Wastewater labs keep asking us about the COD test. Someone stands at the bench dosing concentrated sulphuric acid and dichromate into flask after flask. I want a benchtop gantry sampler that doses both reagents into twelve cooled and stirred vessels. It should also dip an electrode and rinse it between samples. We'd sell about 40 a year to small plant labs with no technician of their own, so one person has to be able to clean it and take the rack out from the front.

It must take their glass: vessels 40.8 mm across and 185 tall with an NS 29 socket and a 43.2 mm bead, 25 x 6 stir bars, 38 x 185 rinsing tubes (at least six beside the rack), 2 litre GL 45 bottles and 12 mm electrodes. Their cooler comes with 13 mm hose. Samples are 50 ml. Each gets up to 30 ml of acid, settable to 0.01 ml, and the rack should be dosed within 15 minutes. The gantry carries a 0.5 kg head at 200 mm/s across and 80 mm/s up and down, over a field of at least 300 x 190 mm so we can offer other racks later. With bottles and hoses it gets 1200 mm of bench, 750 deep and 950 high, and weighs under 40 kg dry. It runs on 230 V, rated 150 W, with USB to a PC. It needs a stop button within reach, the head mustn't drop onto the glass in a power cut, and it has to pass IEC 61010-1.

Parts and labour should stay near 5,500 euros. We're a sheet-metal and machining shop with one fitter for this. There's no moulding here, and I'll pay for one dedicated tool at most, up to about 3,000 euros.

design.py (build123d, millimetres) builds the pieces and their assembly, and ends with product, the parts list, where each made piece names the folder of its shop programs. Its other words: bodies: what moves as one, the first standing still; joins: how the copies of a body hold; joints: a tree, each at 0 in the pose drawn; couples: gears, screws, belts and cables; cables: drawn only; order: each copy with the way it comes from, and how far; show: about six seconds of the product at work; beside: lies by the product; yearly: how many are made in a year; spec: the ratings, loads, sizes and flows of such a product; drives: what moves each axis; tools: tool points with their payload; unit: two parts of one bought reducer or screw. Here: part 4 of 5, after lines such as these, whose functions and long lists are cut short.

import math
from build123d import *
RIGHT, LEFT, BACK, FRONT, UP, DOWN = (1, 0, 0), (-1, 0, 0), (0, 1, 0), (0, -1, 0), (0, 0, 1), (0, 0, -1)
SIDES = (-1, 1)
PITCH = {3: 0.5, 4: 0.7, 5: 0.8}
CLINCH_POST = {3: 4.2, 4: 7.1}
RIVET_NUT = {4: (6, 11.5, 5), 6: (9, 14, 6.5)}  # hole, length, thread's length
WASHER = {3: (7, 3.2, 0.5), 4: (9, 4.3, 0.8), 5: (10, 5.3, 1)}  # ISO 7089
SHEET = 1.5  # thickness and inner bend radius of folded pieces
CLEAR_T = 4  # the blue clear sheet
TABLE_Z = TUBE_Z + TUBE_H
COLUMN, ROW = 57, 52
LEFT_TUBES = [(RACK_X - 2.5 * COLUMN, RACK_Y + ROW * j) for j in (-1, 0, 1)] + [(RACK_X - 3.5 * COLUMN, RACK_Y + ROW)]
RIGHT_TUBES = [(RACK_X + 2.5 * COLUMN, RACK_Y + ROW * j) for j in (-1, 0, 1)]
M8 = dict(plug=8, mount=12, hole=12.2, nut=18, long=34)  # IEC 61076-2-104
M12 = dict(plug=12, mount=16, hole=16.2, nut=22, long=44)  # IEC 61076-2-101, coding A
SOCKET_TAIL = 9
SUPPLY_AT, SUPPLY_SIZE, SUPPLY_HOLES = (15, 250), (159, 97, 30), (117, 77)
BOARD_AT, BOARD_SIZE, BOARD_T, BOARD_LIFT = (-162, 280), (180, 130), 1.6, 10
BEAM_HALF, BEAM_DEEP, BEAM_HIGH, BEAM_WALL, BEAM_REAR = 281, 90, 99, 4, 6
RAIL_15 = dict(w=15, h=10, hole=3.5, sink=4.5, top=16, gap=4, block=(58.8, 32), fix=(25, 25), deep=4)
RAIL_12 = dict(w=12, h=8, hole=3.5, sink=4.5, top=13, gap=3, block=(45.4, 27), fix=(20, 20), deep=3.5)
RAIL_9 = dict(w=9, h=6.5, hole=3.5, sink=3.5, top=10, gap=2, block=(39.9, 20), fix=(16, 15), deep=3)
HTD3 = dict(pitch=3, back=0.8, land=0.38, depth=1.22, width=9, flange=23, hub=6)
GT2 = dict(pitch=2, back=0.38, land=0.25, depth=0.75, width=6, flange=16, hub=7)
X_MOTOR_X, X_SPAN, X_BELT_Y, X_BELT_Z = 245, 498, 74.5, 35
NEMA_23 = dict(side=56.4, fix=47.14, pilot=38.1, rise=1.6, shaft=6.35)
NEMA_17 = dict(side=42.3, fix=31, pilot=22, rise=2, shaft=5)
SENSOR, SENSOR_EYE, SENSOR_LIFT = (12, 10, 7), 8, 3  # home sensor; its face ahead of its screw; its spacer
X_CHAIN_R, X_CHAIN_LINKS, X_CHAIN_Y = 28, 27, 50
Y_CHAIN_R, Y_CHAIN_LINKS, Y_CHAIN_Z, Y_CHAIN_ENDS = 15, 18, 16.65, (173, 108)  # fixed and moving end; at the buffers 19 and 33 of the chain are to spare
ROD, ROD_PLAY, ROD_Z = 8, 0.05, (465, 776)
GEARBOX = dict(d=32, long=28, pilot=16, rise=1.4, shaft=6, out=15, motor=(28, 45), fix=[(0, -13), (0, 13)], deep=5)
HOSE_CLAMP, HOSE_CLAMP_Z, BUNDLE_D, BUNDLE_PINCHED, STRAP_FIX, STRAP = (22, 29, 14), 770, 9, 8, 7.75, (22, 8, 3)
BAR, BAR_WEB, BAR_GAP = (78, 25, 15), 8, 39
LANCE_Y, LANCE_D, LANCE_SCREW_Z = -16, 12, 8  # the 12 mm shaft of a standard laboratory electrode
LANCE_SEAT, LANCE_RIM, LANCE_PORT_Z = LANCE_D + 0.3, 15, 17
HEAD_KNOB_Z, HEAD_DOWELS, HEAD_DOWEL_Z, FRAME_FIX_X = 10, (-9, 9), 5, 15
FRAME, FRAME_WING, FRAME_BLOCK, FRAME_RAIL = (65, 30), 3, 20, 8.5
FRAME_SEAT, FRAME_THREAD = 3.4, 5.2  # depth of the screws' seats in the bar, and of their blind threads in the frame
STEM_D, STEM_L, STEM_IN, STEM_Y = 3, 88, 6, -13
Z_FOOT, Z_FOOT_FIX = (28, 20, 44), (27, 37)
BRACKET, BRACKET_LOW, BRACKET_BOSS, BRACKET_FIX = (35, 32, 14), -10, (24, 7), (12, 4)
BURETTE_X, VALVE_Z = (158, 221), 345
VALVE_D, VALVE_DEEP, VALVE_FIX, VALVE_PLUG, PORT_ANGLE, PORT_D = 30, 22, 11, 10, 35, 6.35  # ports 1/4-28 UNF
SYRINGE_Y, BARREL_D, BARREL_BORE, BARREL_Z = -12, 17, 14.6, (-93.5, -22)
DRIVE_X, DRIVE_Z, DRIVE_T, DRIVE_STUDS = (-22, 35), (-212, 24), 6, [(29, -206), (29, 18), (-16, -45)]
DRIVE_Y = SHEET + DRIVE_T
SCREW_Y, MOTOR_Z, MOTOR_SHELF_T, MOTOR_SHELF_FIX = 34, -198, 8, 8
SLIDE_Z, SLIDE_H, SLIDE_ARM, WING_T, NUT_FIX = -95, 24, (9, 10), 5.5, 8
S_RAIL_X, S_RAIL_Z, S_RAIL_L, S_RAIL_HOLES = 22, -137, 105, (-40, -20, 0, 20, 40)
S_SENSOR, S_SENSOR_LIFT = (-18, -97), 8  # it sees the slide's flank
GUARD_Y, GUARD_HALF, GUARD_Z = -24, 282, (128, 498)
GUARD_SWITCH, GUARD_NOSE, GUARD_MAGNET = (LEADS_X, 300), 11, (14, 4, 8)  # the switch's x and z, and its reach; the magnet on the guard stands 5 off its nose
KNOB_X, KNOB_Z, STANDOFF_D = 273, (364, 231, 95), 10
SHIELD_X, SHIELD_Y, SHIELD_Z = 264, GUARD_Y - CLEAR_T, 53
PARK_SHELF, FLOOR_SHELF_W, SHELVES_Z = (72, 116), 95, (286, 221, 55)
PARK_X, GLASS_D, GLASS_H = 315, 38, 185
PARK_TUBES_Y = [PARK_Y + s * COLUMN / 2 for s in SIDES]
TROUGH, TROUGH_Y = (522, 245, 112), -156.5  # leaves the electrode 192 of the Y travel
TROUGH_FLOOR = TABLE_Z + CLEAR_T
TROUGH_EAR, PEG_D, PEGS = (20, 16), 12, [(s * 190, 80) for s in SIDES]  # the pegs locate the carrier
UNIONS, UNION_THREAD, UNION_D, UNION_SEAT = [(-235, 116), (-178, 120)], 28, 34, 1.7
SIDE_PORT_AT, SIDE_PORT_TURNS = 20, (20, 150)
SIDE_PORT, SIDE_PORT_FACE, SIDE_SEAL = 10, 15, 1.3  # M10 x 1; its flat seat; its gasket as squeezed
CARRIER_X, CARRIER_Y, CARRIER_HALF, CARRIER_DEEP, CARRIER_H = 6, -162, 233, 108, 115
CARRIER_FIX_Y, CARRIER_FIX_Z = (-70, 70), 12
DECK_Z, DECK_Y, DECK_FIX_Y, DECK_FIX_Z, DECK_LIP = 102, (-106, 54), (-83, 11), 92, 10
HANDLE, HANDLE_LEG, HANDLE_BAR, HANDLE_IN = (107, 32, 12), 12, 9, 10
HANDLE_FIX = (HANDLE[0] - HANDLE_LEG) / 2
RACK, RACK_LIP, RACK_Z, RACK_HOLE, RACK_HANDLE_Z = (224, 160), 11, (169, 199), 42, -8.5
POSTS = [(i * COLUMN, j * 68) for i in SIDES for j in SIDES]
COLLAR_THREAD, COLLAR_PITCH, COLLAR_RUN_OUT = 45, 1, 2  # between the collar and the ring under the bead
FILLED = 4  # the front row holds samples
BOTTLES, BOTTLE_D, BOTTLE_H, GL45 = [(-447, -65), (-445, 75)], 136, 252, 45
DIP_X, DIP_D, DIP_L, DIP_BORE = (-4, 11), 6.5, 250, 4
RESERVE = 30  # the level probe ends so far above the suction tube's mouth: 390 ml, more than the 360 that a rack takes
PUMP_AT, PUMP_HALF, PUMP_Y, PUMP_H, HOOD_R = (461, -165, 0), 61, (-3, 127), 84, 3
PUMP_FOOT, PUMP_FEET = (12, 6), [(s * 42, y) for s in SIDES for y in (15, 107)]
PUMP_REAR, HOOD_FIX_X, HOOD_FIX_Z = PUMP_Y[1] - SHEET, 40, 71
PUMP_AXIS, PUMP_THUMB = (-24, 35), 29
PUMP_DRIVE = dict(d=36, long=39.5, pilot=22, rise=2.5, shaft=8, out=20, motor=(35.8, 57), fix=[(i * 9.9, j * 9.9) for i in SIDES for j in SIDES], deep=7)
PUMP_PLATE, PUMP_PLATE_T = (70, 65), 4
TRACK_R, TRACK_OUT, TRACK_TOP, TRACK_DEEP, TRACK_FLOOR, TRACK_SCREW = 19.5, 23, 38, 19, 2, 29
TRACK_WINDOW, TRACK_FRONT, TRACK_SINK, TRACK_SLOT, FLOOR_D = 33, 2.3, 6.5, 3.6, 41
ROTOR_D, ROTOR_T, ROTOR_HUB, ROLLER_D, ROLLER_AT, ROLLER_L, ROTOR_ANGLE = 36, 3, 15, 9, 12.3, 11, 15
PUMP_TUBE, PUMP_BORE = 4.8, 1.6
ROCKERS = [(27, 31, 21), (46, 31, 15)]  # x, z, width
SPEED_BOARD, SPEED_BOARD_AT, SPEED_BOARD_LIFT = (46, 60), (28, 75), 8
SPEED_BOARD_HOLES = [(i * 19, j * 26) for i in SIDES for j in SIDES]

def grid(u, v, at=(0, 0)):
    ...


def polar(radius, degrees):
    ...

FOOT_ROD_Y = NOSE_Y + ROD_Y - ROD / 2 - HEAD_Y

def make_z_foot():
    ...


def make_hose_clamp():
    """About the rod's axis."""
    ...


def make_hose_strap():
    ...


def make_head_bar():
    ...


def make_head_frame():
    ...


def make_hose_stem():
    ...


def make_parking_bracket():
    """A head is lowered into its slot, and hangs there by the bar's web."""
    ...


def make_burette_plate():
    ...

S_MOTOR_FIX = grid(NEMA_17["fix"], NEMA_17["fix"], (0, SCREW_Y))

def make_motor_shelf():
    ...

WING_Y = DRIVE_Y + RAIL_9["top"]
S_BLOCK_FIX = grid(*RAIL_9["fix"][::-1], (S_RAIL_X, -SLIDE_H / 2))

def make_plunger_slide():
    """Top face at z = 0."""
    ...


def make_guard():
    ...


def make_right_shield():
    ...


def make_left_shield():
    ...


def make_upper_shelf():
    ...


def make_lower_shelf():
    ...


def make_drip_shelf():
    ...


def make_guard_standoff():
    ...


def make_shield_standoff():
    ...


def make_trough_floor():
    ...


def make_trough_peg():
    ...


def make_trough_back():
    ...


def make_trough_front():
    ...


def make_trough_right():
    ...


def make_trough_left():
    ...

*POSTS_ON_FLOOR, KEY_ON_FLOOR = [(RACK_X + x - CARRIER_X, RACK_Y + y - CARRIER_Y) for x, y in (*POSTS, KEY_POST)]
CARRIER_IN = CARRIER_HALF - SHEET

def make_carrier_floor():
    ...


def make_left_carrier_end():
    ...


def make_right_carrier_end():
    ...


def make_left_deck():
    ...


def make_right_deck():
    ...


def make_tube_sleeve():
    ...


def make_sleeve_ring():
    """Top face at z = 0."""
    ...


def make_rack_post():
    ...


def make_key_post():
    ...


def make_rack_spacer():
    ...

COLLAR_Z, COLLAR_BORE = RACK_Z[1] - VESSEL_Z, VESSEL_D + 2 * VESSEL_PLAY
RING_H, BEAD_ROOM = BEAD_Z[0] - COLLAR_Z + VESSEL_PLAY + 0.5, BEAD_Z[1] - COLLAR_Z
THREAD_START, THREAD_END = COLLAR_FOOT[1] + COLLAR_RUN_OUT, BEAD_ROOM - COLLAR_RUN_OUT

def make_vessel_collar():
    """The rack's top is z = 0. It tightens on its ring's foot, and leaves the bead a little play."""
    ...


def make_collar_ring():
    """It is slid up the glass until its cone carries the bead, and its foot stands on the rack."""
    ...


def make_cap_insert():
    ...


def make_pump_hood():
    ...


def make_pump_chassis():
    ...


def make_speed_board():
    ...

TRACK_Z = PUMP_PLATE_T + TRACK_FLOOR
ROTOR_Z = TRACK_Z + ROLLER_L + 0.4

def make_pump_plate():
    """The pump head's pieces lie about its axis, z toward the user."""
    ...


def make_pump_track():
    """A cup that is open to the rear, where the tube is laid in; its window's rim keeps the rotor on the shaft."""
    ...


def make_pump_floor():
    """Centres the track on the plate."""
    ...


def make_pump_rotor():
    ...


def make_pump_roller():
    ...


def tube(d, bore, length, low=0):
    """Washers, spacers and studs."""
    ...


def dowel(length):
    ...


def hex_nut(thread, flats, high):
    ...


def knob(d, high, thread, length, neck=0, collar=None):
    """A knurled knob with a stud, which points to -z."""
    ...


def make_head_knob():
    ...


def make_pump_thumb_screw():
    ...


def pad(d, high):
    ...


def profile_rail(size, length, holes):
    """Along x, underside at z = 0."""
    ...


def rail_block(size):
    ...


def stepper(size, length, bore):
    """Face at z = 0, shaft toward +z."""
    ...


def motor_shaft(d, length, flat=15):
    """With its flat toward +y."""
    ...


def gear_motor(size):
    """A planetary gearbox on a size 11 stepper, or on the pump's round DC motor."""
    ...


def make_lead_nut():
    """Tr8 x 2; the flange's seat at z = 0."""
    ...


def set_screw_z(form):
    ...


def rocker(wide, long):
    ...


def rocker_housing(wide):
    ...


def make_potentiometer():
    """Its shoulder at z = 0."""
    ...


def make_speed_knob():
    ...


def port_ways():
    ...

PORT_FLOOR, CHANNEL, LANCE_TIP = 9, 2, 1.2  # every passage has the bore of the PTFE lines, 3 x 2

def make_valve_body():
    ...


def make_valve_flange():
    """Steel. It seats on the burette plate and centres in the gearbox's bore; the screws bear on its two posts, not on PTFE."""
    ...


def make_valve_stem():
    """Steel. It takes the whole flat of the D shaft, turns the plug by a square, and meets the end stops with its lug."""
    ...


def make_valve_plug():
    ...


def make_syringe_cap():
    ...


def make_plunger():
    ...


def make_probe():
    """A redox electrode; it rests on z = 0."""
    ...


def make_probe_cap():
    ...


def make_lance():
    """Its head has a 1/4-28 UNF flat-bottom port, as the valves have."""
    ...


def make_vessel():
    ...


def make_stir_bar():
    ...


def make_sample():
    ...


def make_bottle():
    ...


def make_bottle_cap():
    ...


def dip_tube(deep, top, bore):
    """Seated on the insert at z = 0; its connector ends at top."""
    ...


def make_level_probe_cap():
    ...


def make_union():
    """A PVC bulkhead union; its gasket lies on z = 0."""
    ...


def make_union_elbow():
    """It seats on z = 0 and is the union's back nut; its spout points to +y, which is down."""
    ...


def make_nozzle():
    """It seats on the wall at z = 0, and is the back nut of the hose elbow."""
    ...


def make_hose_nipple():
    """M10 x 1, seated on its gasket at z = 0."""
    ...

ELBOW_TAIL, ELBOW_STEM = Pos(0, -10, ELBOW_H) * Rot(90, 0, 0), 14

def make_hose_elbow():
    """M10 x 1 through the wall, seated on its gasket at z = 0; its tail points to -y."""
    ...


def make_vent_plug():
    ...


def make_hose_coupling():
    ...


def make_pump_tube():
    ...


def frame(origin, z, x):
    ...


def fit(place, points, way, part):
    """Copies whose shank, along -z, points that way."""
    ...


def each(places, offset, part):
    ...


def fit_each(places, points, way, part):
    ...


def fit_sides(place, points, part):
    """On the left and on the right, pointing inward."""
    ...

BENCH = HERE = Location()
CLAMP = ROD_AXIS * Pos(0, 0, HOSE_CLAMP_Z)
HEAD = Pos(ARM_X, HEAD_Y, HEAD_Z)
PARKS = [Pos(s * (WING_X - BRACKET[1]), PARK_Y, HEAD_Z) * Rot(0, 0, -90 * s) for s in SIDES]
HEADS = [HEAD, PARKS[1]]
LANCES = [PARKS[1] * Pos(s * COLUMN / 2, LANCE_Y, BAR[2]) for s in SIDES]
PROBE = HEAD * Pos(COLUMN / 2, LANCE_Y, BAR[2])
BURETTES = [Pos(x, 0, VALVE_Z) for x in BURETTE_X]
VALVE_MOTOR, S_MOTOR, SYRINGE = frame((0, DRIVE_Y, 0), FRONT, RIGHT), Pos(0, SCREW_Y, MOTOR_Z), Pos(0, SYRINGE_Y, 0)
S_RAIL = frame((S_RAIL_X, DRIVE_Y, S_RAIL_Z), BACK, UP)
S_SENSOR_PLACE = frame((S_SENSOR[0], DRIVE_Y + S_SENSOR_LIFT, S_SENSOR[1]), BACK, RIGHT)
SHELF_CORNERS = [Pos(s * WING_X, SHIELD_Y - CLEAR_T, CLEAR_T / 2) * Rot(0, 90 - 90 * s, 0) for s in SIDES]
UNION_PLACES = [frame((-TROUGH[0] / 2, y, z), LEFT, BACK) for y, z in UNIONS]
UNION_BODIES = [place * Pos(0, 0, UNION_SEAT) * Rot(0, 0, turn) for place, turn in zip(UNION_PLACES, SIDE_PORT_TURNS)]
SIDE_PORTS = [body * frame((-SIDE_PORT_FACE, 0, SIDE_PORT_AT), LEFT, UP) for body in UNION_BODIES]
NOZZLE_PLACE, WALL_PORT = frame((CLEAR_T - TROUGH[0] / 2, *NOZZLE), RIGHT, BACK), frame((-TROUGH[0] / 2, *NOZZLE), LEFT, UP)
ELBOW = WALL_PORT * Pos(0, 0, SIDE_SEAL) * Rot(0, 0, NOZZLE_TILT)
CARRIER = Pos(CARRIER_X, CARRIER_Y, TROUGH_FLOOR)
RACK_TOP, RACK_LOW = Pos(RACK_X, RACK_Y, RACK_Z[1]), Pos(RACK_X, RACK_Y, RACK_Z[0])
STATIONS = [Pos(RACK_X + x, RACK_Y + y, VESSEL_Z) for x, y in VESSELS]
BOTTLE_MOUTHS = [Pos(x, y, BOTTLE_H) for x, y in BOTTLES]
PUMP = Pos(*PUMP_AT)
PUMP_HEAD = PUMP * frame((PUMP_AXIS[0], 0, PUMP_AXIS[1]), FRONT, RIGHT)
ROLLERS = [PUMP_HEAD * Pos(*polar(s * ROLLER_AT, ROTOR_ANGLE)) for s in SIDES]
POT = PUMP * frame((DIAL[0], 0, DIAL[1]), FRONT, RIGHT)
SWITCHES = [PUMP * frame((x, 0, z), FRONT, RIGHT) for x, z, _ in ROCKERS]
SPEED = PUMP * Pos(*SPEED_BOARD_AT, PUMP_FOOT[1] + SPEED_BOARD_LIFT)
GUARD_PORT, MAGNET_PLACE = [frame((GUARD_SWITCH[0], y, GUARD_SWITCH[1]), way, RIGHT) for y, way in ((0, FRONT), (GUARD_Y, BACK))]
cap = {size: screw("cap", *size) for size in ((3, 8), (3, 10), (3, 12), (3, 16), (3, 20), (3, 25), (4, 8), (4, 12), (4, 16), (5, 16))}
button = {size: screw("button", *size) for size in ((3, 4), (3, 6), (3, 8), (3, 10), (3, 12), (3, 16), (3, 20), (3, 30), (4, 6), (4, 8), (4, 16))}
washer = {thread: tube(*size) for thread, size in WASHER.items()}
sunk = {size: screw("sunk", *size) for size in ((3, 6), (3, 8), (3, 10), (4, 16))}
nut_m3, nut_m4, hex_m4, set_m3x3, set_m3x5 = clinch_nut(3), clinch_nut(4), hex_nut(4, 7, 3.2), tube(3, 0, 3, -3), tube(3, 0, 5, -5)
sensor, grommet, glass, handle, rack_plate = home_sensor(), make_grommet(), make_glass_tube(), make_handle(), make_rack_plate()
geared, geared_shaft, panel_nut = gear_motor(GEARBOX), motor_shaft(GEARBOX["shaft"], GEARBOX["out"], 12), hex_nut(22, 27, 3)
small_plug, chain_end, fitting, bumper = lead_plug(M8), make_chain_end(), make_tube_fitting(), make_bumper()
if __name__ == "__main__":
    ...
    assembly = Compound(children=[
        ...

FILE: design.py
        HEAD * make_z_foot(),  # Z foot
        *fit(HEAD, [(0, FOOT_ROD_Y - 9, z) for z in Z_FOOT_FIX], BACK, cap[3, 16]),  # Z foot screw
        CLAMP * make_hose_clamp(),  # Hose clamp
        *fit(CLAMP, [(0, ROD / 2, 0)], FRONT, cap[3, 16]),  # Hose clamp screw
        CLAMP * Pos(0, -HOSE_CLAMP[1], -3) * make_hose_strap(),  # Hose strap
        *fit(CLAMP, [(s * STRAP_FIX, -HOSE_CLAMP[1] - STRAP[2], -3) for s in SIDES], BACK, button[3, 10]),  # Strap screw
        # Heads
        *fit(HEAD, [(x, 7, HEAD_DOWEL_Z) for x in HEAD_DOWELS], BACK, dowel(12)),  # Head dowel
        *each(HEADS, HERE, make_head_bar()),  # Head bar
        *each(HEADS, Pos(0, 0, BAR[2]), make_head_frame()),  # Head frame
        *fit_each(HEADS, [(s * FRAME_FIX_X, -BAR_WEB / 2, FRAME_SEAT) for s in SIDES], UP, button[3, 16]),  # Frame screw
        *each(HEADS, Pos(0, STEM_Y, BAR[2] + FRAME[1] - STEM_IN), make_hose_stem()),  # Hose stem
        *fit(HEAD, [(0, -BAR_WEB, HEAD_KNOB_Z)], BACK, make_head_knob()),  # Head knob
        PROBE * make_probe(),  # Probe
        PROBE * tube(14, 0, 7, 41),  # Probe ring
        PROBE * make_probe_cap(),  # Probe cap
        *fit(HEAD, [(COLUMN / 2 + LANCE_D / 2 + 6, LANCE_Y, LANCE_SCREW_Z)], LEFT, knob(11, 3, 3, 6, 4)),  # Probe screw
        *each(LANCES, HERE, make_lance()),  # Lance
        *each(LANCES, Pos(0, 0, LANCE_PORT_Z), fitting),  # Lance fitting
        *fit_sides(PARKS[1], [(COLUMN / 2 + LANCE_D / 2 + 5, LANCE_Y, LANCE_SCREW_Z)], set_m3x5),  # Lance screw
        # Burettes
        *each(BURETTES, HERE, make_burette_plate()),  # Burette plate
        *fit_each(BURETTES, [(x, DRIVE_Y, z) for x, z in DRIVE_STUDS], FRONT, hex_m4),  # Burette nut
        *each(BURETTES, Pos(0, 0, MOTOR_Z), make_motor_shelf()),  # Motor shelf
        *fit_each(BURETTES, [(s * MOTOR_SHELF_FIX, SHEET, MOTOR_Z + MOTOR_SHELF_T / 2) for s in SIDES], BACK, sunk[4, 16]),  # Motor shelf screw
        *each(BURETTES, S_MOTOR, stepper(NEMA_17, 40, 8)),  # Plunger motor
        *each(BURETTES, S_MOTOR, motor_shaft(8, 100, 0)),  # Lead screw
        *each(BURETTES, Pos(0, SCREW_Y, SLIDE_Z - SLIDE_H), make_lead_nut()),  # Lead nut
        *fit_each(BURETTES, [(*p, MOTOR_Z + MOTOR_SHELF_T) for p in S_MOTOR_FIX], DOWN, button[3, 12]),  # Plunger motor screw
        *fit_each(BURETTES, [(0, SCREW_Y + s * NUT_FIX, SLIDE_Z - SLIDE_H - 3.5) for s in SIDES], UP, button[3, 10]),  # Lead nut screw
        *each(BURETTES, S_RAIL, profile_rail(RAIL_9, S_RAIL_L, S_RAIL_HOLES)),  # Plunger rail
        *each(BURETTES, S_RAIL * Pos(SLIDE_Z - SLIDE_H / 2 - S_RAIL_Z, 0, 0), rail_block(RAIL_9)),  # Plunger block
        *fit_each([b * S_RAIL for b in BURETTES], [(x, 0, RAIL_9["h"] - RAIL_9["sink"]) for x in S_RAIL_HOLES], DOWN, cap[3, 8]),  # Plunger rail screw
        *each(BURETTES, Pos(0, 0, SLIDE_Z), make_plunger_slide()),  # Plunger slide
        *fit_each(BURETTES, [(x, WING_Y + WING_T, SLIDE_Z + z) for x, z in S_BLOCK_FIX], FRONT, cap[3, 8]),  # Slide screw
        *fit_each(BURETTES, [(S_SENSOR[0], DRIVE_Y, S_SENSOR[1])], FRONT, tube(6, 3.2, S_SENSOR_LIFT)),  # Plunger sensor spacer
        *each(BURETTES, S_SENSOR_PLACE, sensor),  # Plunger sensor
        *each(BURETTES, S_SENSOR_PLACE * Pos(0, 0, SENSOR[2]), button[3, 20]),  # Plunger sensor screw
        *each(BURETTES, VALVE_MOTOR, geared),  # Valve motor
        *each(BURETTES, VALVE_MOTOR, geared_shaft),  # Valve motor shaft
        *fit_each(BURETTES, [(x, SHEET, z) for x, z in GEARBOX["fix"]], BACK, sunk[3, 10]),  # Valve motor screw
        *each(BURETTES, HERE, make_valve_body()),  # Valve body
        *each(BURETTES, HERE, make_valve_flange()),  # Valve flange
        *each(BURETTES, HERE, make_valve_plug()),  # Valve plug
        *each(BURETTES, HERE, make_valve_stem()),  # Valve stem
        *fit_each(BURETTES, [(s * VALVE_FIX, 3 - VALVE_DEEP, 0) for s in SIDES], BACK, cap[3, 25]),  # Valve screw
        *each([b * SYRINGE * Rot(0, s * PORT_ANGLE, 0) for b in BURETTES for s in SIDES], Pos(0, 0, PORT_FLOOR), fitting),  # Tube fitting
        *each(BURETTES, SYRINGE, make_syringe_cap()),  # Syringe cap
        *each(BURETTES, SYRINGE, tube(BARREL_D, BARREL_BORE, BARREL_Z[1] - BARREL_Z[0], BARREL_Z[0])),  # Syringe barrel
        *each(BURETTES, SYRINGE, make_plunger()),  # Plunger
        *fit_each(BURETTES, [(0, SYRINGE_Y, SLIDE_Z - SLIDE_ARM[1])], UP, knob(10, 6, 3, 16)),  # Plunger screw
        # Guard and shields
        *fit(BENCH, [(s * KNOB_X, 0, z) for z in KNOB_Z[:2] for s in SIDES], BACK, make_guard_standoff()),  # Guard standoff
        *fit(BENCH, [(s * KNOB_X, 0, KNOB_Z[2]) for s in SIDES], BACK, make_shield_standoff()),  # Shield standoff
        Pos(0, GUARD_Y, 0) * make_guard(),  # Guard
        MAGNET_PLACE * tube(*GUARD_MAGNET),  # Guard magnet
        *fit(MAGNET_PLACE, [(0, 0, -CLEAR_T)], UP, button[4, 8]),  # Magnet screw
        Pos(-SHIELD_X, SHIELD_Y, SHIELD_Z) * make_left_shield(),  # Left shield
        Pos(SHIELD_X, SHIELD_Y, SHIELD_Z) * make_right_shield(),  # Right shield
        *fit(BENCH, [(s * KNOB_X, SHIELD_Y - CLEAR_T, z) for z in KNOB_Z for s in SIDES], BACK, knob(16, 11, 4, 16, 3, 13)),  # Shield knob
        *each([Pos(0, 0, SHELVES_Z[0]) * c for c in SHELF_CORNERS], HERE, make_upper_shelf()),  # Upper shelf
        *each([Pos(0, 0, SHELVES_Z[1]) * c for c in SHELF_CORNERS], HERE, make_lower_shelf()),  # Lower shelf
        *each([Pos(0, 0, SHELVES_Z[2]) * c for c in SHELF_CORNERS], HERE, make_drip_shelf()),  # Drip shelf
        *each(PARKS, HERE, make_parking_bracket()),  # Parking bracket
        *fit_each(PARKS, [(s * BRACKET_FIX[0], BRACKET[1] + CLEAR_T, BRACKET_FIX[1]) for s in SIDES], FRONT, washer[4]),  # Bracket washer
        *fit_each(PARKS, [(s * BRACKET_FIX[0], BRACKET[1] + CLEAR_T + WASHER[4][2], BRACKET_FIX[1]) for s in SIDES], FRONT, cap[4, 16]),  # Bracket screw
        *each([Pos(s * PARK_X, y, SHELVES_Z[1] + CLEAR_T) for s in SIDES for y in PARK_TUBES_Y], HERE, glass),  # Parking tube
        # Trough
        Pos(0, TROUGH_Y - TROUGH[1] / 2, TABLE_Z) * make_trough_floor(),  # Trough floor
        frame((0, TROUGH_Y - TROUGH[1] / 2 + CLEAR_T, TROUGH_FLOOR), FRONT, RIGHT) * make_trough_front(),  # Trough front
        frame((0, TROUGH_Y + TROUGH[1] / 2, TROUGH_FLOOR), FRONT, RIGHT) * make_trough_back(),  # Trough back
        frame((-TROUGH[0] / 2, TROUGH_Y, TROUGH_FLOOR), RIGHT, BACK) * make_trough_left(),  # Trough left
        frame((TROUGH[0] / 2 - CLEAR_T, TROUGH_Y, TROUGH_FLOOR), RIGHT, BACK) * make_trough_right(),  # Trough right
        *each([CARRIER * Pos(*p) for p in PEGS], HERE, make_trough_peg()),  # Trough peg
        *each(UNION_PLACES, HERE, tube(38, UNION_THREAD, 2)),  # Union gasket
        *each(UNION_BODIES, HERE, make_union()),  # Union
        *each(UNION_PLACES, Pos(0, 0, -CLEAR_T), make_union_elbow()),  # Union elbow
        *each([*SIDE_PORTS, WALL_PORT], HERE, tube(15, SIDE_PORT, 1.5)),  # Port gasket
        SIDE_PORTS[0] * Pos(0, 0, SIDE_SEAL) * make_vent_plug(),  # Vent plug
        SIDE_PORTS[1] * Pos(0, 0, SIDE_SEAL) * make_hose_nipple(),  # Hose nipple
        *each(UNION_BODIES, HERE, make_hose_coupling()),  # Hose coupling
        ELBOW * make_hose_elbow(),  # Hose elbow
        NOZZLE_PLACE * make_nozzle(),  # Nozzle
        # Carrier, rack and glass
        CARRIER * make_carrier_floor(),  # Carrier floor
        *[copy for s in SIDES for copy in fit(CARRIER, [(s * (CARRIER_IN - SHEET), y, CARRIER_FIX_Z) for y in CARRIER_FIX_Y], (s, 0, 0), nut_m4)],  # Carrier nut
        *each([CARRIER * Pos(*p) for p in (*POSTS_ON_FLOOR, KEY_ON_FLOOR)], HERE, tube(4, 0, 12)),  # Post stud
        *each([CARRIER * Pos(*p, SHEET) for p in POSTS_ON_FLOOR], HERE, make_rack_post()),  # Rack post
        CARRIER * Pos(*KEY_ON_FLOOR, SHEET) * make_key_post(),  # Key post
        CARRIER * Pos(-CARRIER_HALF, 0, 0) * make_left_carrier_end(),  # Left carrier end
        CARRIER * Pos(CARRIER_HALF, 0, 0) * make_right_carrier_end(),  # Right carrier end
        *fit_sides(CARRIER, [(CARRIER_HALF, y, CARRIER_FIX_Z) for y in CARRIER_FIX_Y], button[4, 6]),  # Carrier screw
        CARRIER * Pos(0, 0, DECK_Z) * make_left_deck(),  # Left deck
        CARRIER * Pos(0, 0, DECK_Z) * make_right_deck(),  # Right deck
        *[copy for s in SIDES for copy in fit(CARRIER, [(s * (CARRIER_IN - SHEET), y, DECK_FIX_Z) for y in DECK_FIX_Y], (s, 0, 0), nut_m4)],  # Deck nut
        *fit_sides(CARRIER, [(CARRIER_HALF, y, DECK_FIX_Z) for y in DECK_FIX_Y], button[4, 6]),  # Deck screw
        *each([CARRIER * Pos(s * (CARRIER_HALF - HANDLE_IN), 0, CARRIER_H) * Rot(0, 0, 90) for s in SIDES], HERE, handle),  # Handle
        *fit(CARRIER, [(s * (CARRIER_HALF - HANDLE_IN), j * HANDLE_FIX, CARRIER_H - SHEET) for s in SIDES for j in SIDES], UP, button[4, 8]),  # Handle screw
        *each([Pos(*p, TROUGH_FLOOR + DECK_Z) for p in LEFT_TUBES + RIGHT_TUBES], HERE, make_tube_sleeve()),  # Tube sleeve
        *each([Pos(*p, TROUGH_FLOOR + DECK_Z - SHEET) for p in LEFT_TUBES + RIGHT_TUBES], HERE, make_sleeve_ring()),  # Sleeve ring
        *each([Pos(*p, TROUGH_FLOOR + SHEET) for p in LEFT_TUBES + RIGHT_TUBES], HERE, glass),  # Rinsing tube
        *each([RACK_TOP, RACK_LOW], HERE, rack_plate),  # Rack plate
        *each([RACK_LOW * Pos(*p) for p in POSTS], HERE, make_rack_spacer()),  # Rack spacer
        *fit(RACK_TOP, POSTS, DOWN, button[4, 8]) + fit(RACK_LOW, [(*p, -SHEET) for p in POSTS], UP, button[4, 8]),  # Rack screw
        *each([RACK_TOP * frame((0, s * RACK[1] / 2, RACK_HANDLE_Z), (0, s, 0), RIGHT) for s in SIDES], HERE, handle),  # Handle
        *[copy for s in SIDES for copy in fit(RACK_TOP, [(i * HANDLE_FIX, s * (RACK[1] / 2 - SHEET), RACK_HANDLE_Z) for i in SIDES], (0, s, 0), button[4, 8])],  # Handle screw
        *each(STATIONS, HERE, make_vessel()),  # Vessel
        *each(STATIONS, Pos(0, 0, COLLAR_Z), make_vessel_collar()),  # Vessel collar
        *each(STATIONS, Pos(0, 0, COLLAR_Z), make_collar_ring()),  # Collar ring
        *each(STATIONS, HERE, make_stir_bar()),  # Stir bar
        *each(STATIONS[:FILLED], HERE, make_sample()),  # Sample
        # Bottles
        *each(BOTTLE_MOUTHS, Pos(0, 0, -BOTTLE_H), make_bottle()),  # Bottle
        *each(BOTTLE_MOUTHS, HERE, make_cap_insert()),  # Cap insert
        *each(BOTTLE_MOUTHS, HERE, make_bottle_cap()),  # Bottle cap
        *each(BOTTLE_MOUTHS, Pos(DIP_X[0], 0, 9), dip_tube(DIP_L, 110, DIP_BORE)),  # Suction tube
        *each(BOTTLE_MOUTHS, Pos(DIP_X[0], 0, 9), tube(9, DIP_D, 20, 99)),  # Suction coupling
        *each(BOTTLE_MOUTHS, Pos(DIP_X[1], 0, 9), dip_tube(DIP_L - RESERVE, 119, 0)),  # Level probe
        *each(BOTTLE_MOUTHS, Pos(DIP_X[1], 0, 9), make_level_probe_cap()),  # Level probe cap
        # Pump
        PUMP * make_pump_chassis(),  # Pump chassis
        PUMP * make_pump_hood(),  # Pump hood
        *fit(PUMP, [(s * HOOD_FIX_X, PUMP_REAR - SHEET, HOOD_FIX_Z) for s in SIDES], BACK, nut_m3),  # Hood nut
        *fit(PUMP, [(s * HOOD_FIX_X, PUMP_Y[1], HOOD_FIX_Z) for s in SIDES], FRONT, button[3, 6]),  # Hood screw
        *fit(PUMP, [(*p, PUMP_FOOT[1]) for p in PUMP_FEET], DOWN, pad(*PUMP_FOOT)),  # Pump foot
        *each([SPEED * Pos(*p, -SPEED_BOARD_LIFT) for p in SPEED_BOARD_HOLES], HERE, tube(CLINCH_POST[3], 3, SPEED_BOARD_LIFT)),  # Speed board standoff
        SPEED * make_speed_board(),  # Speed board

        *fit(SPEED, [(*p, BOARD_T) for p in SPEED_BOARD_HOLES], DOWN, button[3, 6]),  # Speed board screw
        PUMP_HEAD * Pos(0, 0, -SHEET) * gear_motor(PUMP_DRIVE),  # Pump motor
        PUMP_HEAD * Pos(0, 0, -SHEET) * motor_shaft(PUMP_DRIVE["shaft"], PUMP_DRIVE["out"]),  # Pump motor shaft
        *fit(PUMP_HEAD, [(*p, 0) for p in PUMP_DRIVE["fix"]], DOWN, button[3, 6]),  # Pump motor screw
        *fit(PUMP_HEAD, [(s * PUMP_THUMB, 0, -SHEET) for s in SIDES], UP, nut_m3),  # Pump head nut
        PUMP_HEAD * make_pump_plate(),  # Pump plate
        *fit(PUMP_HEAD, [(s * PUMP_THUMB, 0, PUMP_PLATE_T) for s in SIDES], DOWN, make_pump_thumb_screw()),  # Pump thumb screw
        PUMP_HEAD * make_pump_track(),  # Pump track
        PUMP_HEAD * Pos(0, 0, PUMP_PLATE_T) * make_pump_floor(),  # Pump floor
        *fit(PUMP_HEAD, [(0, TRACK_SCREW, PUMP_PLATE_T + TRACK_DEEP - TRACK_SINK)], DOWN, cap[5, 16]),  # Track screw
        PUMP_HEAD * make_pump_rotor(),  # Pump rotor
        *each(ROLLERS, Pos(0, 0, ROTOR_Z + ROTOR_T - 14), dowel(14)),  # Roller pin
        *each(ROLLERS, Pos(0, 0, TRACK_Z + 0.2), make_pump_roller()),  # Pump roller
        PUMP_HEAD * Pos(0, 0, TRACK_Z + ROLLER_L / 2) * make_pump_tube(),  # Pump tube
        POT * Pos(0, 0, -SHEET) * make_potentiometer(),  # Potentiometer
        POT * tube(6, 0, 17, -3.5),  # Potentiometer shaft
        POT * hex_nut(7, 10, 2),  # Potentiometer nut
        POT * Pos(0, 0, 1) * make_speed_knob(),  # Speed knob
        POT * tube(11, 0, 1.5, 17),  # Speed knob cap
        SWITCHES[0] * rocker_housing(ROCKERS[0][2]),  # Direction switch
        SWITCHES[0] * rocker(ROCKERS[0][2] - 5, 15),  # Direction rocker
        SWITCHES[1] * rocker_housing(ROCKERS[1][2]),  # Pump switch
        SWITCHES[1] * rocker(ROCKERS[1][2] - 5, 15),  # Pump rocker
    ])


# The product

def copies(*names):
    """"Name" is its first copy, "Name*4" the first four, "Name*3..4" the third and fourth."""
    found = []
    for name in names:
        piece, _, span = name.partition("*")
        first, _, last = (span or "1").rpartition("..")
        found += [f"{piece}-{k}" for k in range(int(first or 1), int(last) + 1)]
    return found


def share(name, count, k):
    """The copies of a piece that belong to the k-th of like units."""
    return f"{name}*{k * count + 1}..{(k + 1) * count}"


def put(way, travel, *names):
    return {"put": [c for n in names for c in ([n] if n[0] == "@" else copies(n))], "from": list(way), "travel": travel}


def under_blocks(step, blocks, shift):
    """Rail screws that go in while the carriages are pushed along the rail."""
    return {**step, "aside": {block: list(shift) for block in copies(blocks)}}


def start(*names):
    return {"put": copies(*names)}


def laid(how, *names):
    return {"put": copies(*names), "in_place": how}


def group(name, *steps):
    return {"group": name, "steps": list(steps)}


def joined(how, names, to):
    """Each of the copies to one piece, or pair by pair."""
    a, b = copies(names), copies(to)
    return [[p, q, how] for p, q in zip(a, b * len(a) if len(b) == 1 else b)]


def made(material, finish, *names, **more):
    return {name: {"folder": name.lower().replace(" ", "_"), "material": material, "finish": finish, **more} for name in names}


def standard(size, *names, finish="stainless steel", **more):
    return {name: {"bought": size, "finish": finish, **more} for name in names}


def bought(name, material, finish, grams, *threads, **more):
    return {"bought": name, "material": material, "finish": finish, "grams": grams, **({"threads": [t for row in threads for t in row]} if threads else {}), **more}


def thread(male, d, pitch, points, low, high):
    return [{"male": male, "d": d, "pitch": pitch, "from": [x, y, low], "to": [x, y, high]} for x, y in points]


def stud(d, length):
    return thread(True, d, PITCH[d], [(0, 0)], 0, -length)


def point(place, *offset):
    return [round(v, 2) for v in (place * Pos(*offset or (0, 0, 0))).position]


def way_of(place, way=UP):
    return [round(v, 4) for v in (place * Pos(*way)).position - place.position]


def hinge(name, on, place, **more):
    return {"name": name, "type": "hinge", "on": on, "moves": name, "at": point(place), "axis": way_of(place), **more}


def slide(name, on, moves, place, axis, span, **more):
    return {"name": name, "type": "slide", "on": on, "moves": moves, "at": point(place), "axis": list(axis), "range": list(span), **more}


def on_bodies(stations):
    """A body's name holds for the points after it; a point's fourth number is the radius of its bend."""
    body, found = "frame", []
    for station in stations:
        if isinstance(station, str):
            body = station
        else:
            found.append((body, Vector(*station[:3]), station[3] if len(station) > 3 else 0))
    return found


def cable(d, finish, through):
    return {"d": d, "finish": finish, "through": [[body, [round(v, 2) for v in p], [round(v, 3) for v in way.normalized()]] for body, p, way in through]}


def draped(d, finish, *stations):
    """A free curve through the stations."""
    spots = on_bodies(stations)
    ways = [(b - a).normalized() for (_, a, _), (_, b, _) in zip(spots, spots[1:])]
    return cable(d, finish, [(body, p, before + after) for (body, p, _), before, after in zip(spots, ways[:1] + ways, ways + ways[-1:])])


def routed(d, finish, *stations):
    """Straight from corner to corner, with bends of four diameters' radius."""
    spots = on_bodies(stations)
    through = [(*spots[0][:2], spots[1][1] - spots[0][1])]
    for (_, a, _), (body, p, radius), (_, b, _) in zip(spots, spots[1:], spots[2:]):
        back = (radius or 4 * d) * math.tan(math.radians((p - a).get_angle(b - p) / 2))
        back = min(max(back, 1), 0.49 * (p - a).length, 0.49 * (b - p).length)
        through += [(body, p + (a - p).normalized() * back, p - a), (body, p + (b - p).normalized() * back, b - p)]
    return cable(d, finish, through + [(*spots[-1][:2], spots[-1][1] - spots[-2][1])])


STEEL, ALLOY, SHEET_ALLOY, ACETAL = "stainless steel 304", "aluminium 6061-T6", "aluminium 5052-H32", "acetal (POM)"
HARD_CLINCH = "hardened stainless steel A286"  # the grade of clinch fasteners for stainless sheet, to 88 HRB
HOUSING_PAINT, BLUE, BLACK, WHITE, PUMP_RED = "#dfe2e6 paint", "#8f9fdc clear", "black plastic", "white plastic", "#b3282d paint"
ORIGIN = [(0, 0)]
X_GUIDE, Y_GUIDE = "profile rail miniature 15, 466 long, with two long carriages, 6.37 kN", "profile rail and carriage miniature 12, long, 265 long, 3.72 kN"
S_GUIDE = "profile rail and carriage miniature 9, long, 105 long, 2.55 kN"
X_STEPPER, Y_STEPPER = "NEMA stepper motor 23, 56 x 41, D shaft 6.35, 0.55 N m, 2 A", "NEMA stepper motor 17, 42 x 34, D shaft 5 x 18, 0.26 N m, 1.3 A"
GEARED = "NEMA 11 stepper motor with planetary gearbox 5.2:1, D shaft 6, 0.44 N m, 0.67 A"
BRAKED = GEARED + ", with spring-applied brake 0.06 N m, 24 V, 0.15 A"
SCREW_MOTOR = "lead screw stepper motor 17 x 40, Tr8 x 2, 100 long, 200 N, 1.7 A"
PUMP_MOTOR, X_IDLER_UNIT = "planetary gear motor 36 mm, 51:1, 24 V, 110 rpm, 1.5 N m at 1 A", "toothed idler pulley HTD 3M, 20 teeth, on two ball bearings with M5 hub"
VALVE, SYRINGE_UNIT = "three-port PTFE plug valve for syringe pumps, bore 2, 1/4-28 ports, with steel flange, stem and end stops", "gas-tight glass syringe 10 ml, 60 mm stroke, PTFE plunger tip"
ELECTRODE, INLET_UNIT = "redox electrode 12 mm with rinsing inlet and plug head", "IEC appliance inlet with switch and fuse T 3.15 A, C14, 10 A, screwed"
STOP_UNIT, POT_UNIT = "emergency stop box 50 x 50 with cable gland and lead, 30 mm head, latching, two break contacts, 24 V 3 A, IP65", "rotary potentiometer 16 mm, 10k linear, splined, M7"
REVERSER, ON_OFF = "polarity-reversing rocker switch 21 x 21, 2-pole, 6 A, snap-in", "rocker switch 21 x 15, 1-pole, 6 A, snap-in"
SUCTION, LEVEL = "glass suction tube 6.5 x 4 with tube coupling", "glass-sheathed optical level probe 6.5 mm, 5 V"
GUARD_UNIT = "magnetic guard switch M12 x 1.5 with lead and M4 magnet, two make contacts, 24 V 0.3 A, range 8 mm"
UNF = 25.4 / 28


def block_threads(size):
    return thread(False, 3, 0.5, grid(*size["fix"]), size["top"], size["top"] - size["deep"])


def hub_thread(form, bore):
    return [{"male": False, "d": 3, "pitch": 0.5, "from": [*polar(bore / 2, a), set_screw_z(form)], "to": [*polar(8, a), set_screw_z(form)]} for a in (0, 90)]


def mount_thread(size):
    return thread(True, size["mount"], 1.5, ORIGIN, 0, -SOCKET_TAIL)


def socket_threads(size):
    return mount_thread(size) + thread(True, size["plug"], 1, ORIGIN, 3, 11)


def plug_thread(size):
    return thread(False, size["plug"], 1, ORIGIN, 3, 12)


def rivet_thread(d, pitch):
    _, long, threaded = RIVET_NUT[d]
    return thread(False, d, pitch, ORIGIN, threaded - long, -long)


NEMA_17_THREADS = thread(False, 3, 0.5, grid(NEMA_17["fix"], NEMA_17["fix"]), 0, -4.5)
GEARBOX_THREADS = thread(False, 3, 0.5, GEARBOX["fix"], 0, -GEARBOX["deep"])
PORT_THREADS = [{"male": False, "d": PORT_D, "pitch": UNF, "from": point(SYRINGE, *(Vector(w) * PORT_FLOOR)), "to": point(SYRINGE, *(Vector(w) * VALVE_D / 2))} for w in port_ways()]

pieces = {
    **made(STEEL, "brushed stainless steel", "Base tray", "Side tube", "Cross tube", "Carrier floor", "Left carrier end", "Right carrier end", "Left deck", "Right deck", "Rack plate"),
    **made(STEEL, "stainless steel", "Z rod", "Hose stem"),
    **made("stainless steel 303", "stainless steel", "Guard standoff", "Shield standoff", "Rack spacer"),
    **made("mild steel S235", "zinc steel", "Pole plate"),
    **made("free-cutting steel 11SMnPb30", "zinc steel", "Pole core"),
    **made(SHEET_ALLOY, HOUSING_PAINT, "Shell", "Back cover", "Duct cover"),
    **made(SHEET_ALLOY, "#bcbcbe paint", "Arm cover", "Tail cap"),
    **made(SHEET_ALLOY, "aluminium", "Partition", "Y motor plate", "Pump chassis", "Lead clamp"),
    **made(SHEET_ALLOY, PUMP_RED, "Pump hood"),
    **made("aluminium 6063-T6", HOUSING_PAINT, "Beam"),
    **made(ALLOY, "aluminium", "Carriage plate", "X belt clamp", "X belt jaw", "Saddle", "Finger", "Y belt jaw", "Spine", "Burette plate", "Motor shelf", "Plunger slide", "Handle",
           "Chain anchor", "X stop"),
    **made(ALLOY, "black anodised aluminium", "Z foot", "Z housing"),
    **made(ALLOY, "#6b6c70 paint", "Pump rotor"),
    **made(ALLOY, PUMP_RED, "Pump plate"),
    **made("brass C360", "brass", "Z pinion"),
    **made(ACETAL, BLACK, "End cap", "Rod guide"),
    **made(ACETAL, "#404044 plastic", "Nose cap"),
    **made(ACETAL, WHITE, "Hose strap", "Pump track", "Pump floor", "Pump roller"),
    **made("PVC", BLACK, "Top strip", "Hose clamp", "Head frame", "Parking bracket", "Tube sleeve", "Sleeve ring", "Rack post", "Key post"),
    **made("PVC", "#66696e plastic", "Head bar"),
    **made("PTFE", WHITE, "Cap insert"),
    **made("PTFE", WHITE, "Vessel collar", threads=thread(False, COLLAR_THREAD, COLLAR_PITCH, ORIGIN, THREAD_START, THREAD_END)),
    **made("PTFE", WHITE, "Collar ring", threads=thread(True, COLLAR_THREAD, COLLAR_PITCH, ORIGIN, THREAD_START, RING_H)),
    **made("PVC", BLUE, "Guard", "Left shield", "Right shield", "Upper shelf", "Lower shelf", "Drip shelf",
           "Trough floor", "Trough front", "Trough back", "Trough left", "Trough right", "Trough peg"),  # it bears the acid
    **made("FR4", "green", "Controller board", "Speed board"),
    **standard("ISO4762 M3x8", "Y block rear screw", "Y jaw screw", "Y rail screw", "Z stop screw", "Plunger rail screw", "Slide screw"),
    **standard("ISO4762 M3x10", "Z motor screw"),
    **standard("ISO4762 M3x12", "X rail screw", "X jaw screw", "Z housing screw"),
    **standard("ISO4762 M3x16", "Z foot screw", "Hose clamp screw"),
    **standard("ISO4762 M3x25", "Valve screw"),
    **standard("ISO4762 M4x8", "Beam screw", "Locating screw"),
    **standard("ISO4762 M4x12", "Stirrer screw", "X motor screw", "Saddle screw"),
    **standard("ISO4762 M4x16", "Bracket screw", "X stop screw"),
    **standard("ISO4762 M5x16", "X idler screw"),
    **standard("ISO4762 M5x16", "Track screw", finish="blackened steel"),
    **standard("ISO7380 M3x4", "Supply screw"),  # a screw may enter the power supply by 2 mm and no more
    **standard("ISO7380 M3x6", "Board screw", "Hood screw", "Speed board screw", "Pump motor screw", "Lead clamp screw"),
    **standard("ISO7380 M3x8", "Y plate screw"),
    **standard("ISO7380 M3x8", "Cover screw", "Cover tail screw", finish="blackened steel"),
    **standard("ISO7380 M3x10", "Strap screw", "Lead nut screw"),
    **standard("ISO7380 M3x10", "End cap screw", finish="blackened steel"),
    **standard("ISO7380 M3x12", "Z sensor screw", "Nose screw", "Plunger motor screw", "Anchor screw"),
    **standard("ISO7380 M3x16", "Y sensor screw", "Frame screw"),
    **standard("ISO7380 M3x20", "Plunger sensor screw"),
    **standard("ISO7380 M3x30", "X sensor screw"),
    **standard("ISO7380 M4x6", "Roof screw", "Back screw", "Partition foot screw", "Carrier screw", "Deck screw"),
    **standard("ISO7380 M4x8", "Clip screw", "Partition screw", "Earth screw", "Handle screw", "Rack screw", "Magnet screw"),
    **standard("ISO7380 M4x16", "Shell screw"),
    **standard("ISO10642 M3x6", "Y motor screw", "Chain floor screw"),
    **standard("ISO10642 M3x8", "Chain screw"),
    **standard("ISO10642 M3x8", "Y block front screw", "Inlet screw", finish="blackened steel"),
    **standard("ISO10642 M3x10", "Carriage screw", "Finger screw", "Tail screw", "Valve motor screw"),
    **standard("ISO10642 M3x10", "Strip screw", finish="blackened steel"),
    **standard("ISO10642 M4x16", "X clamp screw", "Motor shelf screw"),
    **standard("ISO4026 M3x3", "Z set screw"),
    **standard("ISO4026 M3x5", "X set screw", "Y set screw"),
    **standard("ISO4032 M4", "Earth nut", "Burette nut"),
    **standard("ISO7089 M3", "Supply washer"),
    **standard("ISO7089 M4", "Clip washer", "Bracket washer"),
    **standard("ISO7089 M5", "X idler washer"),
    **standard("ISO2338 3x12", "Head dowel"),
    **standard("ISO2338 3x14", "Roller pin"),
    **standard("ISO2338 3x20", "Y idler pin"),
    **standard("CLINCH M3", "Inlet nut", "Hood nut", "Pump head nut"),
    **standard("CLINCH M4", "Beam nut", "Back nut", "Clip nut", "Roof nut"),
    **standard("CLINCH M4", "Tray nut", "Carrier nut", "Deck nut", material=HARD_CLINCH),
    **standard("STANDOFF M3x8", "Speed board standoff"),
    **standard("STANDOFF M3x10", "Board standoff"),
    **standard("STANDOFF M4x25", "Stirrer standoff", material="hardened stainless steel 416"),
    **standard("STUD M4x10", "Guard stud"),
    **standard("STUD M4x12", "Post stud", material=HARD_CLINCH),
    **standard("STUD M4x12", "Burette stud", finish=HOUSING_PAINT),  # its flush head is coated with the wall
    **standard("FOOT 12x6", "Pump foot", finish="black rubber"),
    **standard("MAGNET 3x2", "Z magnet", finish="nickel"),
    **standard("LED 5", "Lamp", finish="#1f3a2c plastic"),
    **{name: bought("rubber grommet for a 20 mm hole in 1.5 mm sheet", "rubber", "black rubber", 1.5) for name in ("Tray grommet", "Partition grommet")},
    **{name: bought("reflective light barrier 5 V, 12 x 10 x 7, range 4 mm, with lead", "PBT", BLACK, 2) for name in ("X sensor", "Y sensor", "Plunger sensor")},
    "X sensor spacer": bought("aluminium round spacer M3 x 16, plain, outside 6", "aluminium", "aluminium", 0.9),
    "Y sensor spacer": bought("aluminium round spacer M3 x 3, plain, outside 6", "aluminium", "aluminium", 0.15),
    "Plunger sensor spacer": bought("aluminium round spacer M3 x 8, plain, outside 6", "aluminium", "aluminium", 0.4),
    "Z sensor": bought("Hall switch 5 V, 8 x 10 x 7, with 4 mm nose and lead", "PBT", BLACK, 2),
    **{name: bought("flat-bottomed glass tube 38 x 185", "glass", "clear", 70) for name in ("Parking tube", "Rinsing tube")},
    "Tube plug": bought("tube end plug for tube 40 x 20 x 2", "LDPE", BLACK, 4),
    "Rubber foot": bought("rubber foot with stud 25 x 10, M6 x 18, 28 kg", "rubber", "black rubber", 14, thread(True, 6, 1, ORIGIN, 0, 18)),
    "Foot nut": bought("blind rivet nut M6, flat head, sheet 0.5-3, stainless", STEEL, "stainless steel", 4.3, rivet_thread(6, 1)),
    "Shell nut": bought("blind rivet nut M4, countersunk head, sheet 1.5-3.5, stainless", STEEL, "stainless steel", 1.4, rivet_thread(4, PITCH[4])),
    "Panel socket": bought("circular panel socket M8, 3 poles, 4 A, keyed, M12 x 1.5 mount, with lead", "PA6", BLACK, 3, socket_threads(M8)),
    "Lead plug": bought("circular plug M8, 3 poles, 4 A, keyed, moulded on its lead", "PA6", BLACK, 4, plug_thread(M8)),
    "Stop socket": bought("circular panel socket M8, 4 poles, 3 A, keyed, M12 x 1.5 mount, with lead", "PA6", BLACK, 3, socket_threads(M8)),
    "Stop plug": bought("circular plug M8, 4 poles, 3 A, keyed, moulded on its lead", "PA6", BLACK, 4, plug_thread(M8)),
    "Electrode socket": bought("insulated coaxial panel socket with screw coupling, M12 x 1.5 mount, with lead", "PA6", BLACK, 3, socket_threads(M8)),
    "Electrode plug": bought("coaxial screw plug on the electrode's lead", "PA6", BLACK, 4, plug_thread(M8)),
    "Socket nut": bought("locknut M12 x 1.5", "PA6", "grey plastic", 1, thread(False, M8["mount"], 1.5, ORIGIN, 0, 5)),
    "Pump socket": bought("circular panel socket M12 A, 4 poles, female, 4 A, M16 x 1.5 mount, with lead", "PA6", BLACK, 5, mount_thread(M12), thread(False, M12["plug"], 1, ORIGIN, -5, 4)),
    "Pump plug": bought("circular plug M12 A, 4 poles, male, 4 A, moulded on its lead", "PA6", BLACK, 9, thread(True, M12["plug"], 1, ORIGIN, -4.5, 4)),
    "Pump inlet": bought("circular panel inlet M12 A, 4 poles, male, 4 A, M16 x 1.5 mount, with lead", "PA6", BLACK, 5, socket_threads(M12)),
    "Pump coupler": bought("circular coupler M12 A, 4 poles, female, 4 A, moulded on its lead", "PA6", BLACK, 9, plug_thread(M12)),
    "Pump socket nut": bought("locknut M16 x 1.5", "PA6", "grey plastic", 1.3, thread(False, M12["mount"], 1.5, ORIGIN, 0, 5)),
    "Earth washer": bought("toothed lock washer DIN 6797 M4", STEEL, "stainless steel", 0.12),
    "Stirrer coil": bought("potted bobbin coil 24 x 21, 4 ohm, 0.5 A", "copper", "copper", 40),
    "Duct spacer": bought("spacer sleeve 7 x 4.3 x 8.5", "PA6", WHITE, 0.3),
    "Duct knob": bought("knurled knob 16 with stud M4 x 18", "PA6", BLACK, 4, stud(4, 18)),
    "Shield knob": bought("knurled knob 16 with stud M4 x 16", "PA6", BLACK, 4, stud(4, 16)),
    "Head knob": bought("knurled knob 25 with stud M5 x 18", "PA6", BLACK, 9, stud(5, 18)),
    "Probe screw": bought("nylon thumb screw M3 x 6", "PA6", WHITE, 0.5, stud(3, 6)),
    "Lance screw": bought("nylon set screw M3 x 5", "PA6", WHITE, 0.04, stud(3, 5)),
    "Plunger screw": bought("knurled thumb screw M3 x 16", STEEL, "stainless steel", 4.5, stud(3, 16)),
    "Pump thumb screw": bought("nylon thumb screw M3 x 8", "PA6", WHITE, 0.6, stud(3, 8)),
    "Hose clip": bought("nylon P-clip 8, M4", "PA6", BLACK, 0.75),
    "Power supply": bought("enclosed power supply 230 V to 24 V 150 W, 6.5 A, 159 x 97 x 30", "aluminium", "aluminium", 480, thread(False, 3, 0.5, grid(*SUPPLY_HOLES), 0, 2)),
    "Mains inlet": bought(INLET_UNIT, "PA6", BLACK, 28),
    "Mains rocker": bought(INLET_UNIT, "PC", BLACK, 1.5),
    "Mains plug": bought("mains cord with C13 connector, 3 x 0.75, 10 A", "PVC", BLACK, 35),
    "Earth terminal": bought("ring terminal M4 for the earth wire", "copper", "tin", 0.25),  # its seat is masked from the coat
    "Stop switch": bought(STOP_UNIT, "ABS", "yellow plastic", 60),
    "Stop button": bought(STOP_UNIT, "PC", "red plastic", 7),
    "Guard switch": bought(GUARD_UNIT, "PA6", BLACK, 5, mount_thread(M8)),
    "Guard magnet": bought(GUARD_UNIT, "PA6", BLACK, 4, thread(False, 4, PITCH[4], ORIGIN, 0, GUARD_MAGNET[2])),
    "USB socket": bought("USB B panel socket 22 mm with lead", "PA6", BLACK, 14, thread(True, 22, 1.5, ORIGIN, 0, -14)),
    "Panel nut": bought("thin panel nut M22x1.5, hexagon 27, 3 thick, brass", "brass", "nickel", 6, thread(False, 22, 1.5, ORIGIN, 0, 3)),
    "X rail": bought(X_GUIDE, "bearing steel", "ground steel", 494),
    "X block": bought(X_GUIDE, "bearing steel", "ground steel", 92, block_threads(RAIL_15)),
    "Y rail": bought(Y_GUIDE, "bearing steel", "ground steel", 172),
    "Y block": bought(Y_GUIDE, "bearing steel", "ground steel", 54, block_threads(RAIL_12)),
    "Plunger rail": bought(S_GUIDE, "bearing steel", "ground steel", 40),
    "Plunger block": bought(S_GUIDE, "bearing steel", "ground steel", 26, block_threads(RAIL_9)),
    "X chain end": bought(f"end bracket, with the energy chain 5 x 5 of {X_CHAIN_LINKS} links, R {X_CHAIN_R}, between each pair", "PA6", BLACK, 0.6),
    "Y chain end": bought(f"end bracket, with the energy chain 5 x 5 of {Y_CHAIN_LINKS} links, R {Y_CHAIN_R}, between each pair", "PA6", BLACK, 0.6),
    "Lamp bush": bought("push-in grommet for a 14 mm hole, 4 long", "rubber", "black rubber", 0.25),
    "Beam bush": bought("push-in grommet for a 20 mm hole, 4 long", "rubber", "black rubber", 0.35),
    **{name: bought("push-in rubber bumper 8 x 4 for a 3.2 mm hole", "rubber", "black rubber", 0.2) for name in ("X buffer", "Y buffer")},
    "X motor": bought(X_STEPPER, "steel", "black paint", 460),
    "X motor shaft": bought(X_STEPPER, "stainless steel 303", "ground steel", 9),
    "Y motor": bought(Y_STEPPER, "steel", "black paint", 225, NEMA_17_THREADS),
    "Y motor shaft": bought(Y_STEPPER, "stainless steel 303", "ground steel", 5),
    "Z motor": bought(BRAKED, "steel", "black paint", 270, GEARBOX_THREADS),
    "Z brake": bought(BRAKED, "steel", "zinc steel", 65),
    "Z motor shaft": bought(BRAKED, "stainless steel 303", "ground steel", 6),
    "Valve motor": bought(GEARED, "steel", "black paint", 270, GEARBOX_THREADS),
    "Valve motor shaft": bought(GEARED, "stainless steel 303", "ground steel", 6),
    "Plunger motor": bought(SCREW_MOTOR, "steel", "black paint", 274, NEMA_17_THREADS),
    "Lead screw": bought(SCREW_MOTOR, STEEL, "rolled steel", 35, thread(True, 8, 2, ORIGIN, 3, 100)),
    "Lead nut": bought(SCREW_MOTOR, "brass", "brass", 14, thread(False, 8, 2, ORIGIN, -5, 10)),
    "X pulley": bought("toothed pulley HTD 3M, 20 teeth, bore 6.35, with two set screws", "aluminium 6061", "aluminium", 11, hub_thread(HTD3, NEMA_23["shaft"])),
    "Y pulley": bought("toothed pulley GT2, 20 teeth, bore 5, with two set screws", "aluminium 6061", "aluminium", 6, hub_thread(GT2, NEMA_17["shaft"])),
    "X idler": bought(X_IDLER_UNIT, "aluminium 6061", "aluminium", 8),
    "X idler hub": bought(X_IDLER_UNIT, "steel", "ground steel", 10, thread(False, 5, 0.8, ORIGIN, X_BELT_Y - BEAM_DEEP + BEAM_REAR, 7.5)),
    "Y idler": bought("toothed idler pulley GT2, 20 teeth, with ball bearings, bore 3", "aluminium 6061", "aluminium", 4),  # its bearings' inner rings are drawn as part of it
    "X belt": bought("timing belt HTD 3M, 9 wide, endless, 1056 long, 352 teeth", "rubber", "black rubber", 23, flexible=True),
    "Y belt": bought("timing belt GT2, 6 wide, endless, 544 long, 272 teeth", "rubber", "black rubber", 4, flexible=True),
    "Probe": bought(ELECTRODE, "glass", "clear", 30),
    "Probe ring": bought(ELECTRODE, "PP", WHITE, 1),
    "Probe cap": bought(ELECTRODE, "PP", BLACK, 12),
    "Lance": bought("glass dosing lance with 12 mm collar and 1/4-28 port", "glass", "clear", 20, thread(False, PORT_D, UNF, ORIGIN, LANCE_PORT_Z, LANCE_PORT_Z + 7)),
    "Valve body": bought(VALVE, "PTFE", "#c9d0dc plastic", 24, PORT_THREADS),
    "Valve flange": bought(VALVE, "stainless steel 316", "blackened steel", 18),
    "Valve stem": bought(VALVE, "stainless steel 316", "stainless steel", 6.5),
    "Valve plug": bought(VALVE, "PTFE", WHITE, 3),
    **{name: bought("flanged tube fitting 1/4-28 for tube 3 x 2", "PPS-GF40", "#3c3f48 plastic", 0.7, thread(True, PORT_D, UNF, ORIGIN, 0, 7)) for name in ("Tube fitting", "Lance fitting")},
    "Syringe cap": bought(SYRINGE_UNIT, "PTFE", "#6a6c78 plastic", 5, thread(True, PORT_D, UNF, ORIGIN, -PORT_FLOOR, -15)),
    "Syringe barrel": bought(SYRINGE_UNIT, "glass", "clear", 10),
    "Plunger": bought(SYRINGE_UNIT, "stainless steel 316", "stainless steel", 22, thread(False, 3, 0.5, ORIGIN, SLIDE_Z, SLIDE_Z + 8)),
    "Union": bought("PVC bulkhead union M28, bore 16", "PVC", "#5b6168 plastic", 55, thread(True, UNION_THREAD, 1.5, ORIGIN, 0, -16), thread(True, 28, 2, ORIGIN, 48, 62),
                    [{"male": False, "d": SIDE_PORT, "pitch": 1, "from": [-SIDE_PORT_FACE, 0, SIDE_PORT_AT], "to": [-8, 0, SIDE_PORT_AT]}]),
    "Nozzle": bought("PVC nozzle with inside thread M10 x 1, bore 6", "PVC", "#d8c8a0 plastic", 5, thread(False, SIDE_PORT, 1, ORIGIN, 0, 11)),
    "Hose elbow": bought("PP bulkhead elbow M10 x 1 with clamping nut, for 10 mm hose", "PP", WHITE, 7, thread(True, SIDE_PORT, 1, ORIGIN, 0, -ELBOW_STEM)),
    "Hose nipple": bought("PP hose connector M10 x 1 with clamping nut, for 10 mm hose", "PP", WHITE, 3, thread(True, SIDE_PORT, 1, ORIGIN, 0, -8)),
    "Vent plug": bought("PP knurled plug M10 x 1", "PP", WHITE, 2, thread(True, SIDE_PORT, 1, ORIGIN, 0, -8)),
    "Port gasket": bought("flat gasket 15 x 10 x 1.5", "rubber FKM", "black rubber", 0.3),
    "Union gasket": bought("flat gasket 38 x 28 x 2", "rubber FKM", "black rubber", 2),
    "Union elbow": bought("PVC elbow M28 x 1.5 with 16 mm spout", "PVC", "#5b6168 plastic", 20, thread(False, UNION_THREAD, 1.5, ORIGIN, 0, -11)),
    "Hose coupling": bought("hose coupling with union nut, for 13 mm hose", "PP", WHITE, 9, thread(False, 28, 2, ORIGIN, 48, 62)),
    "Vessel": bought("COD reaction vessel 175 ml, 40.8 mm, with bead, socket NS 29", "glass", "clear", 95),
    "Stir bar": bought("PTFE stir bar 25 x 6", "PTFE", WHITE, 2.5),
    "Sample": bought("water sample, 50 ml", "water", "#8fa010 plastic", 50, prop=True),  # the user's, and not bought
    "Bottle": bought("amber laboratory bottle 2000 ml, GL 45", "glass", "#5a0b08 enamel", 850, thread(True, GL45, 4, ORIGIN, 234, BOTTLE_H)),
    "Bottle cap": bought("screw cap GL 45 with 34 mm aperture", "PBT", "#c81e32 plastic", 20, thread(False, GL45, 4, ORIGIN, -22, 3)),
    "Suction tube": bought(SUCTION, "glass", "clear", 17),
    "Suction coupling": bought(SUCTION, "PP", BLACK, 1),
    "Level probe": bought(LEVEL, "glass", "#8c8a90 glass", 25),
    "Level probe cap": bought(LEVEL, "PP", BLACK, 1),
    "Pump motor": bought(PUMP_MOTOR, "steel", "zinc steel", 397, thread(False, 3, 0.5, PUMP_DRIVE["fix"], 0, -PUMP_DRIVE["deep"])),
    "Pump motor shaft": bought(PUMP_MOTOR, "stainless steel 303", "ground steel", 11),
    "Pump tube": bought("silicone pump tube 4.8 x 1.6", "silicone", "#d9d6e4 rubber", 2.5, tube=PUMP_TUBE),
    "Potentiometer": bought(POT_UNIT, "steel", "zinc steel", 6, thread(True, 7, 0.75, ORIGIN, 0, 7)),
    "Potentiometer shaft": bought(POT_UNIT, "aluminium", "aluminium", 1.3),
    "Potentiometer nut": bought("panel nut M7 x 0.75", "steel", "zinc steel", 0.7, thread(False, 7, 0.75, ORIGIN, 0, 2)),
    "Speed knob": bought("push-on control knob 20 with cap", "ABS", "#3a3a3e plastic", 3),
    "Speed knob cap": bought("push-on control knob 20 with cap", "ABS", "#e0303a plastic", 0.2),
    "Direction switch": bought(REVERSER, "PA6", BLACK, 5),
    "Direction rocker": bought(REVERSER, "PA6", BLACK, 1),
    "Pump switch": bought(ON_OFF, "PA6", BLACK, 3),
    "Pump rocker": bought(ON_OFF, "PA6", BLACK, 1),
}

UNITS = range(len(BURETTE_X))
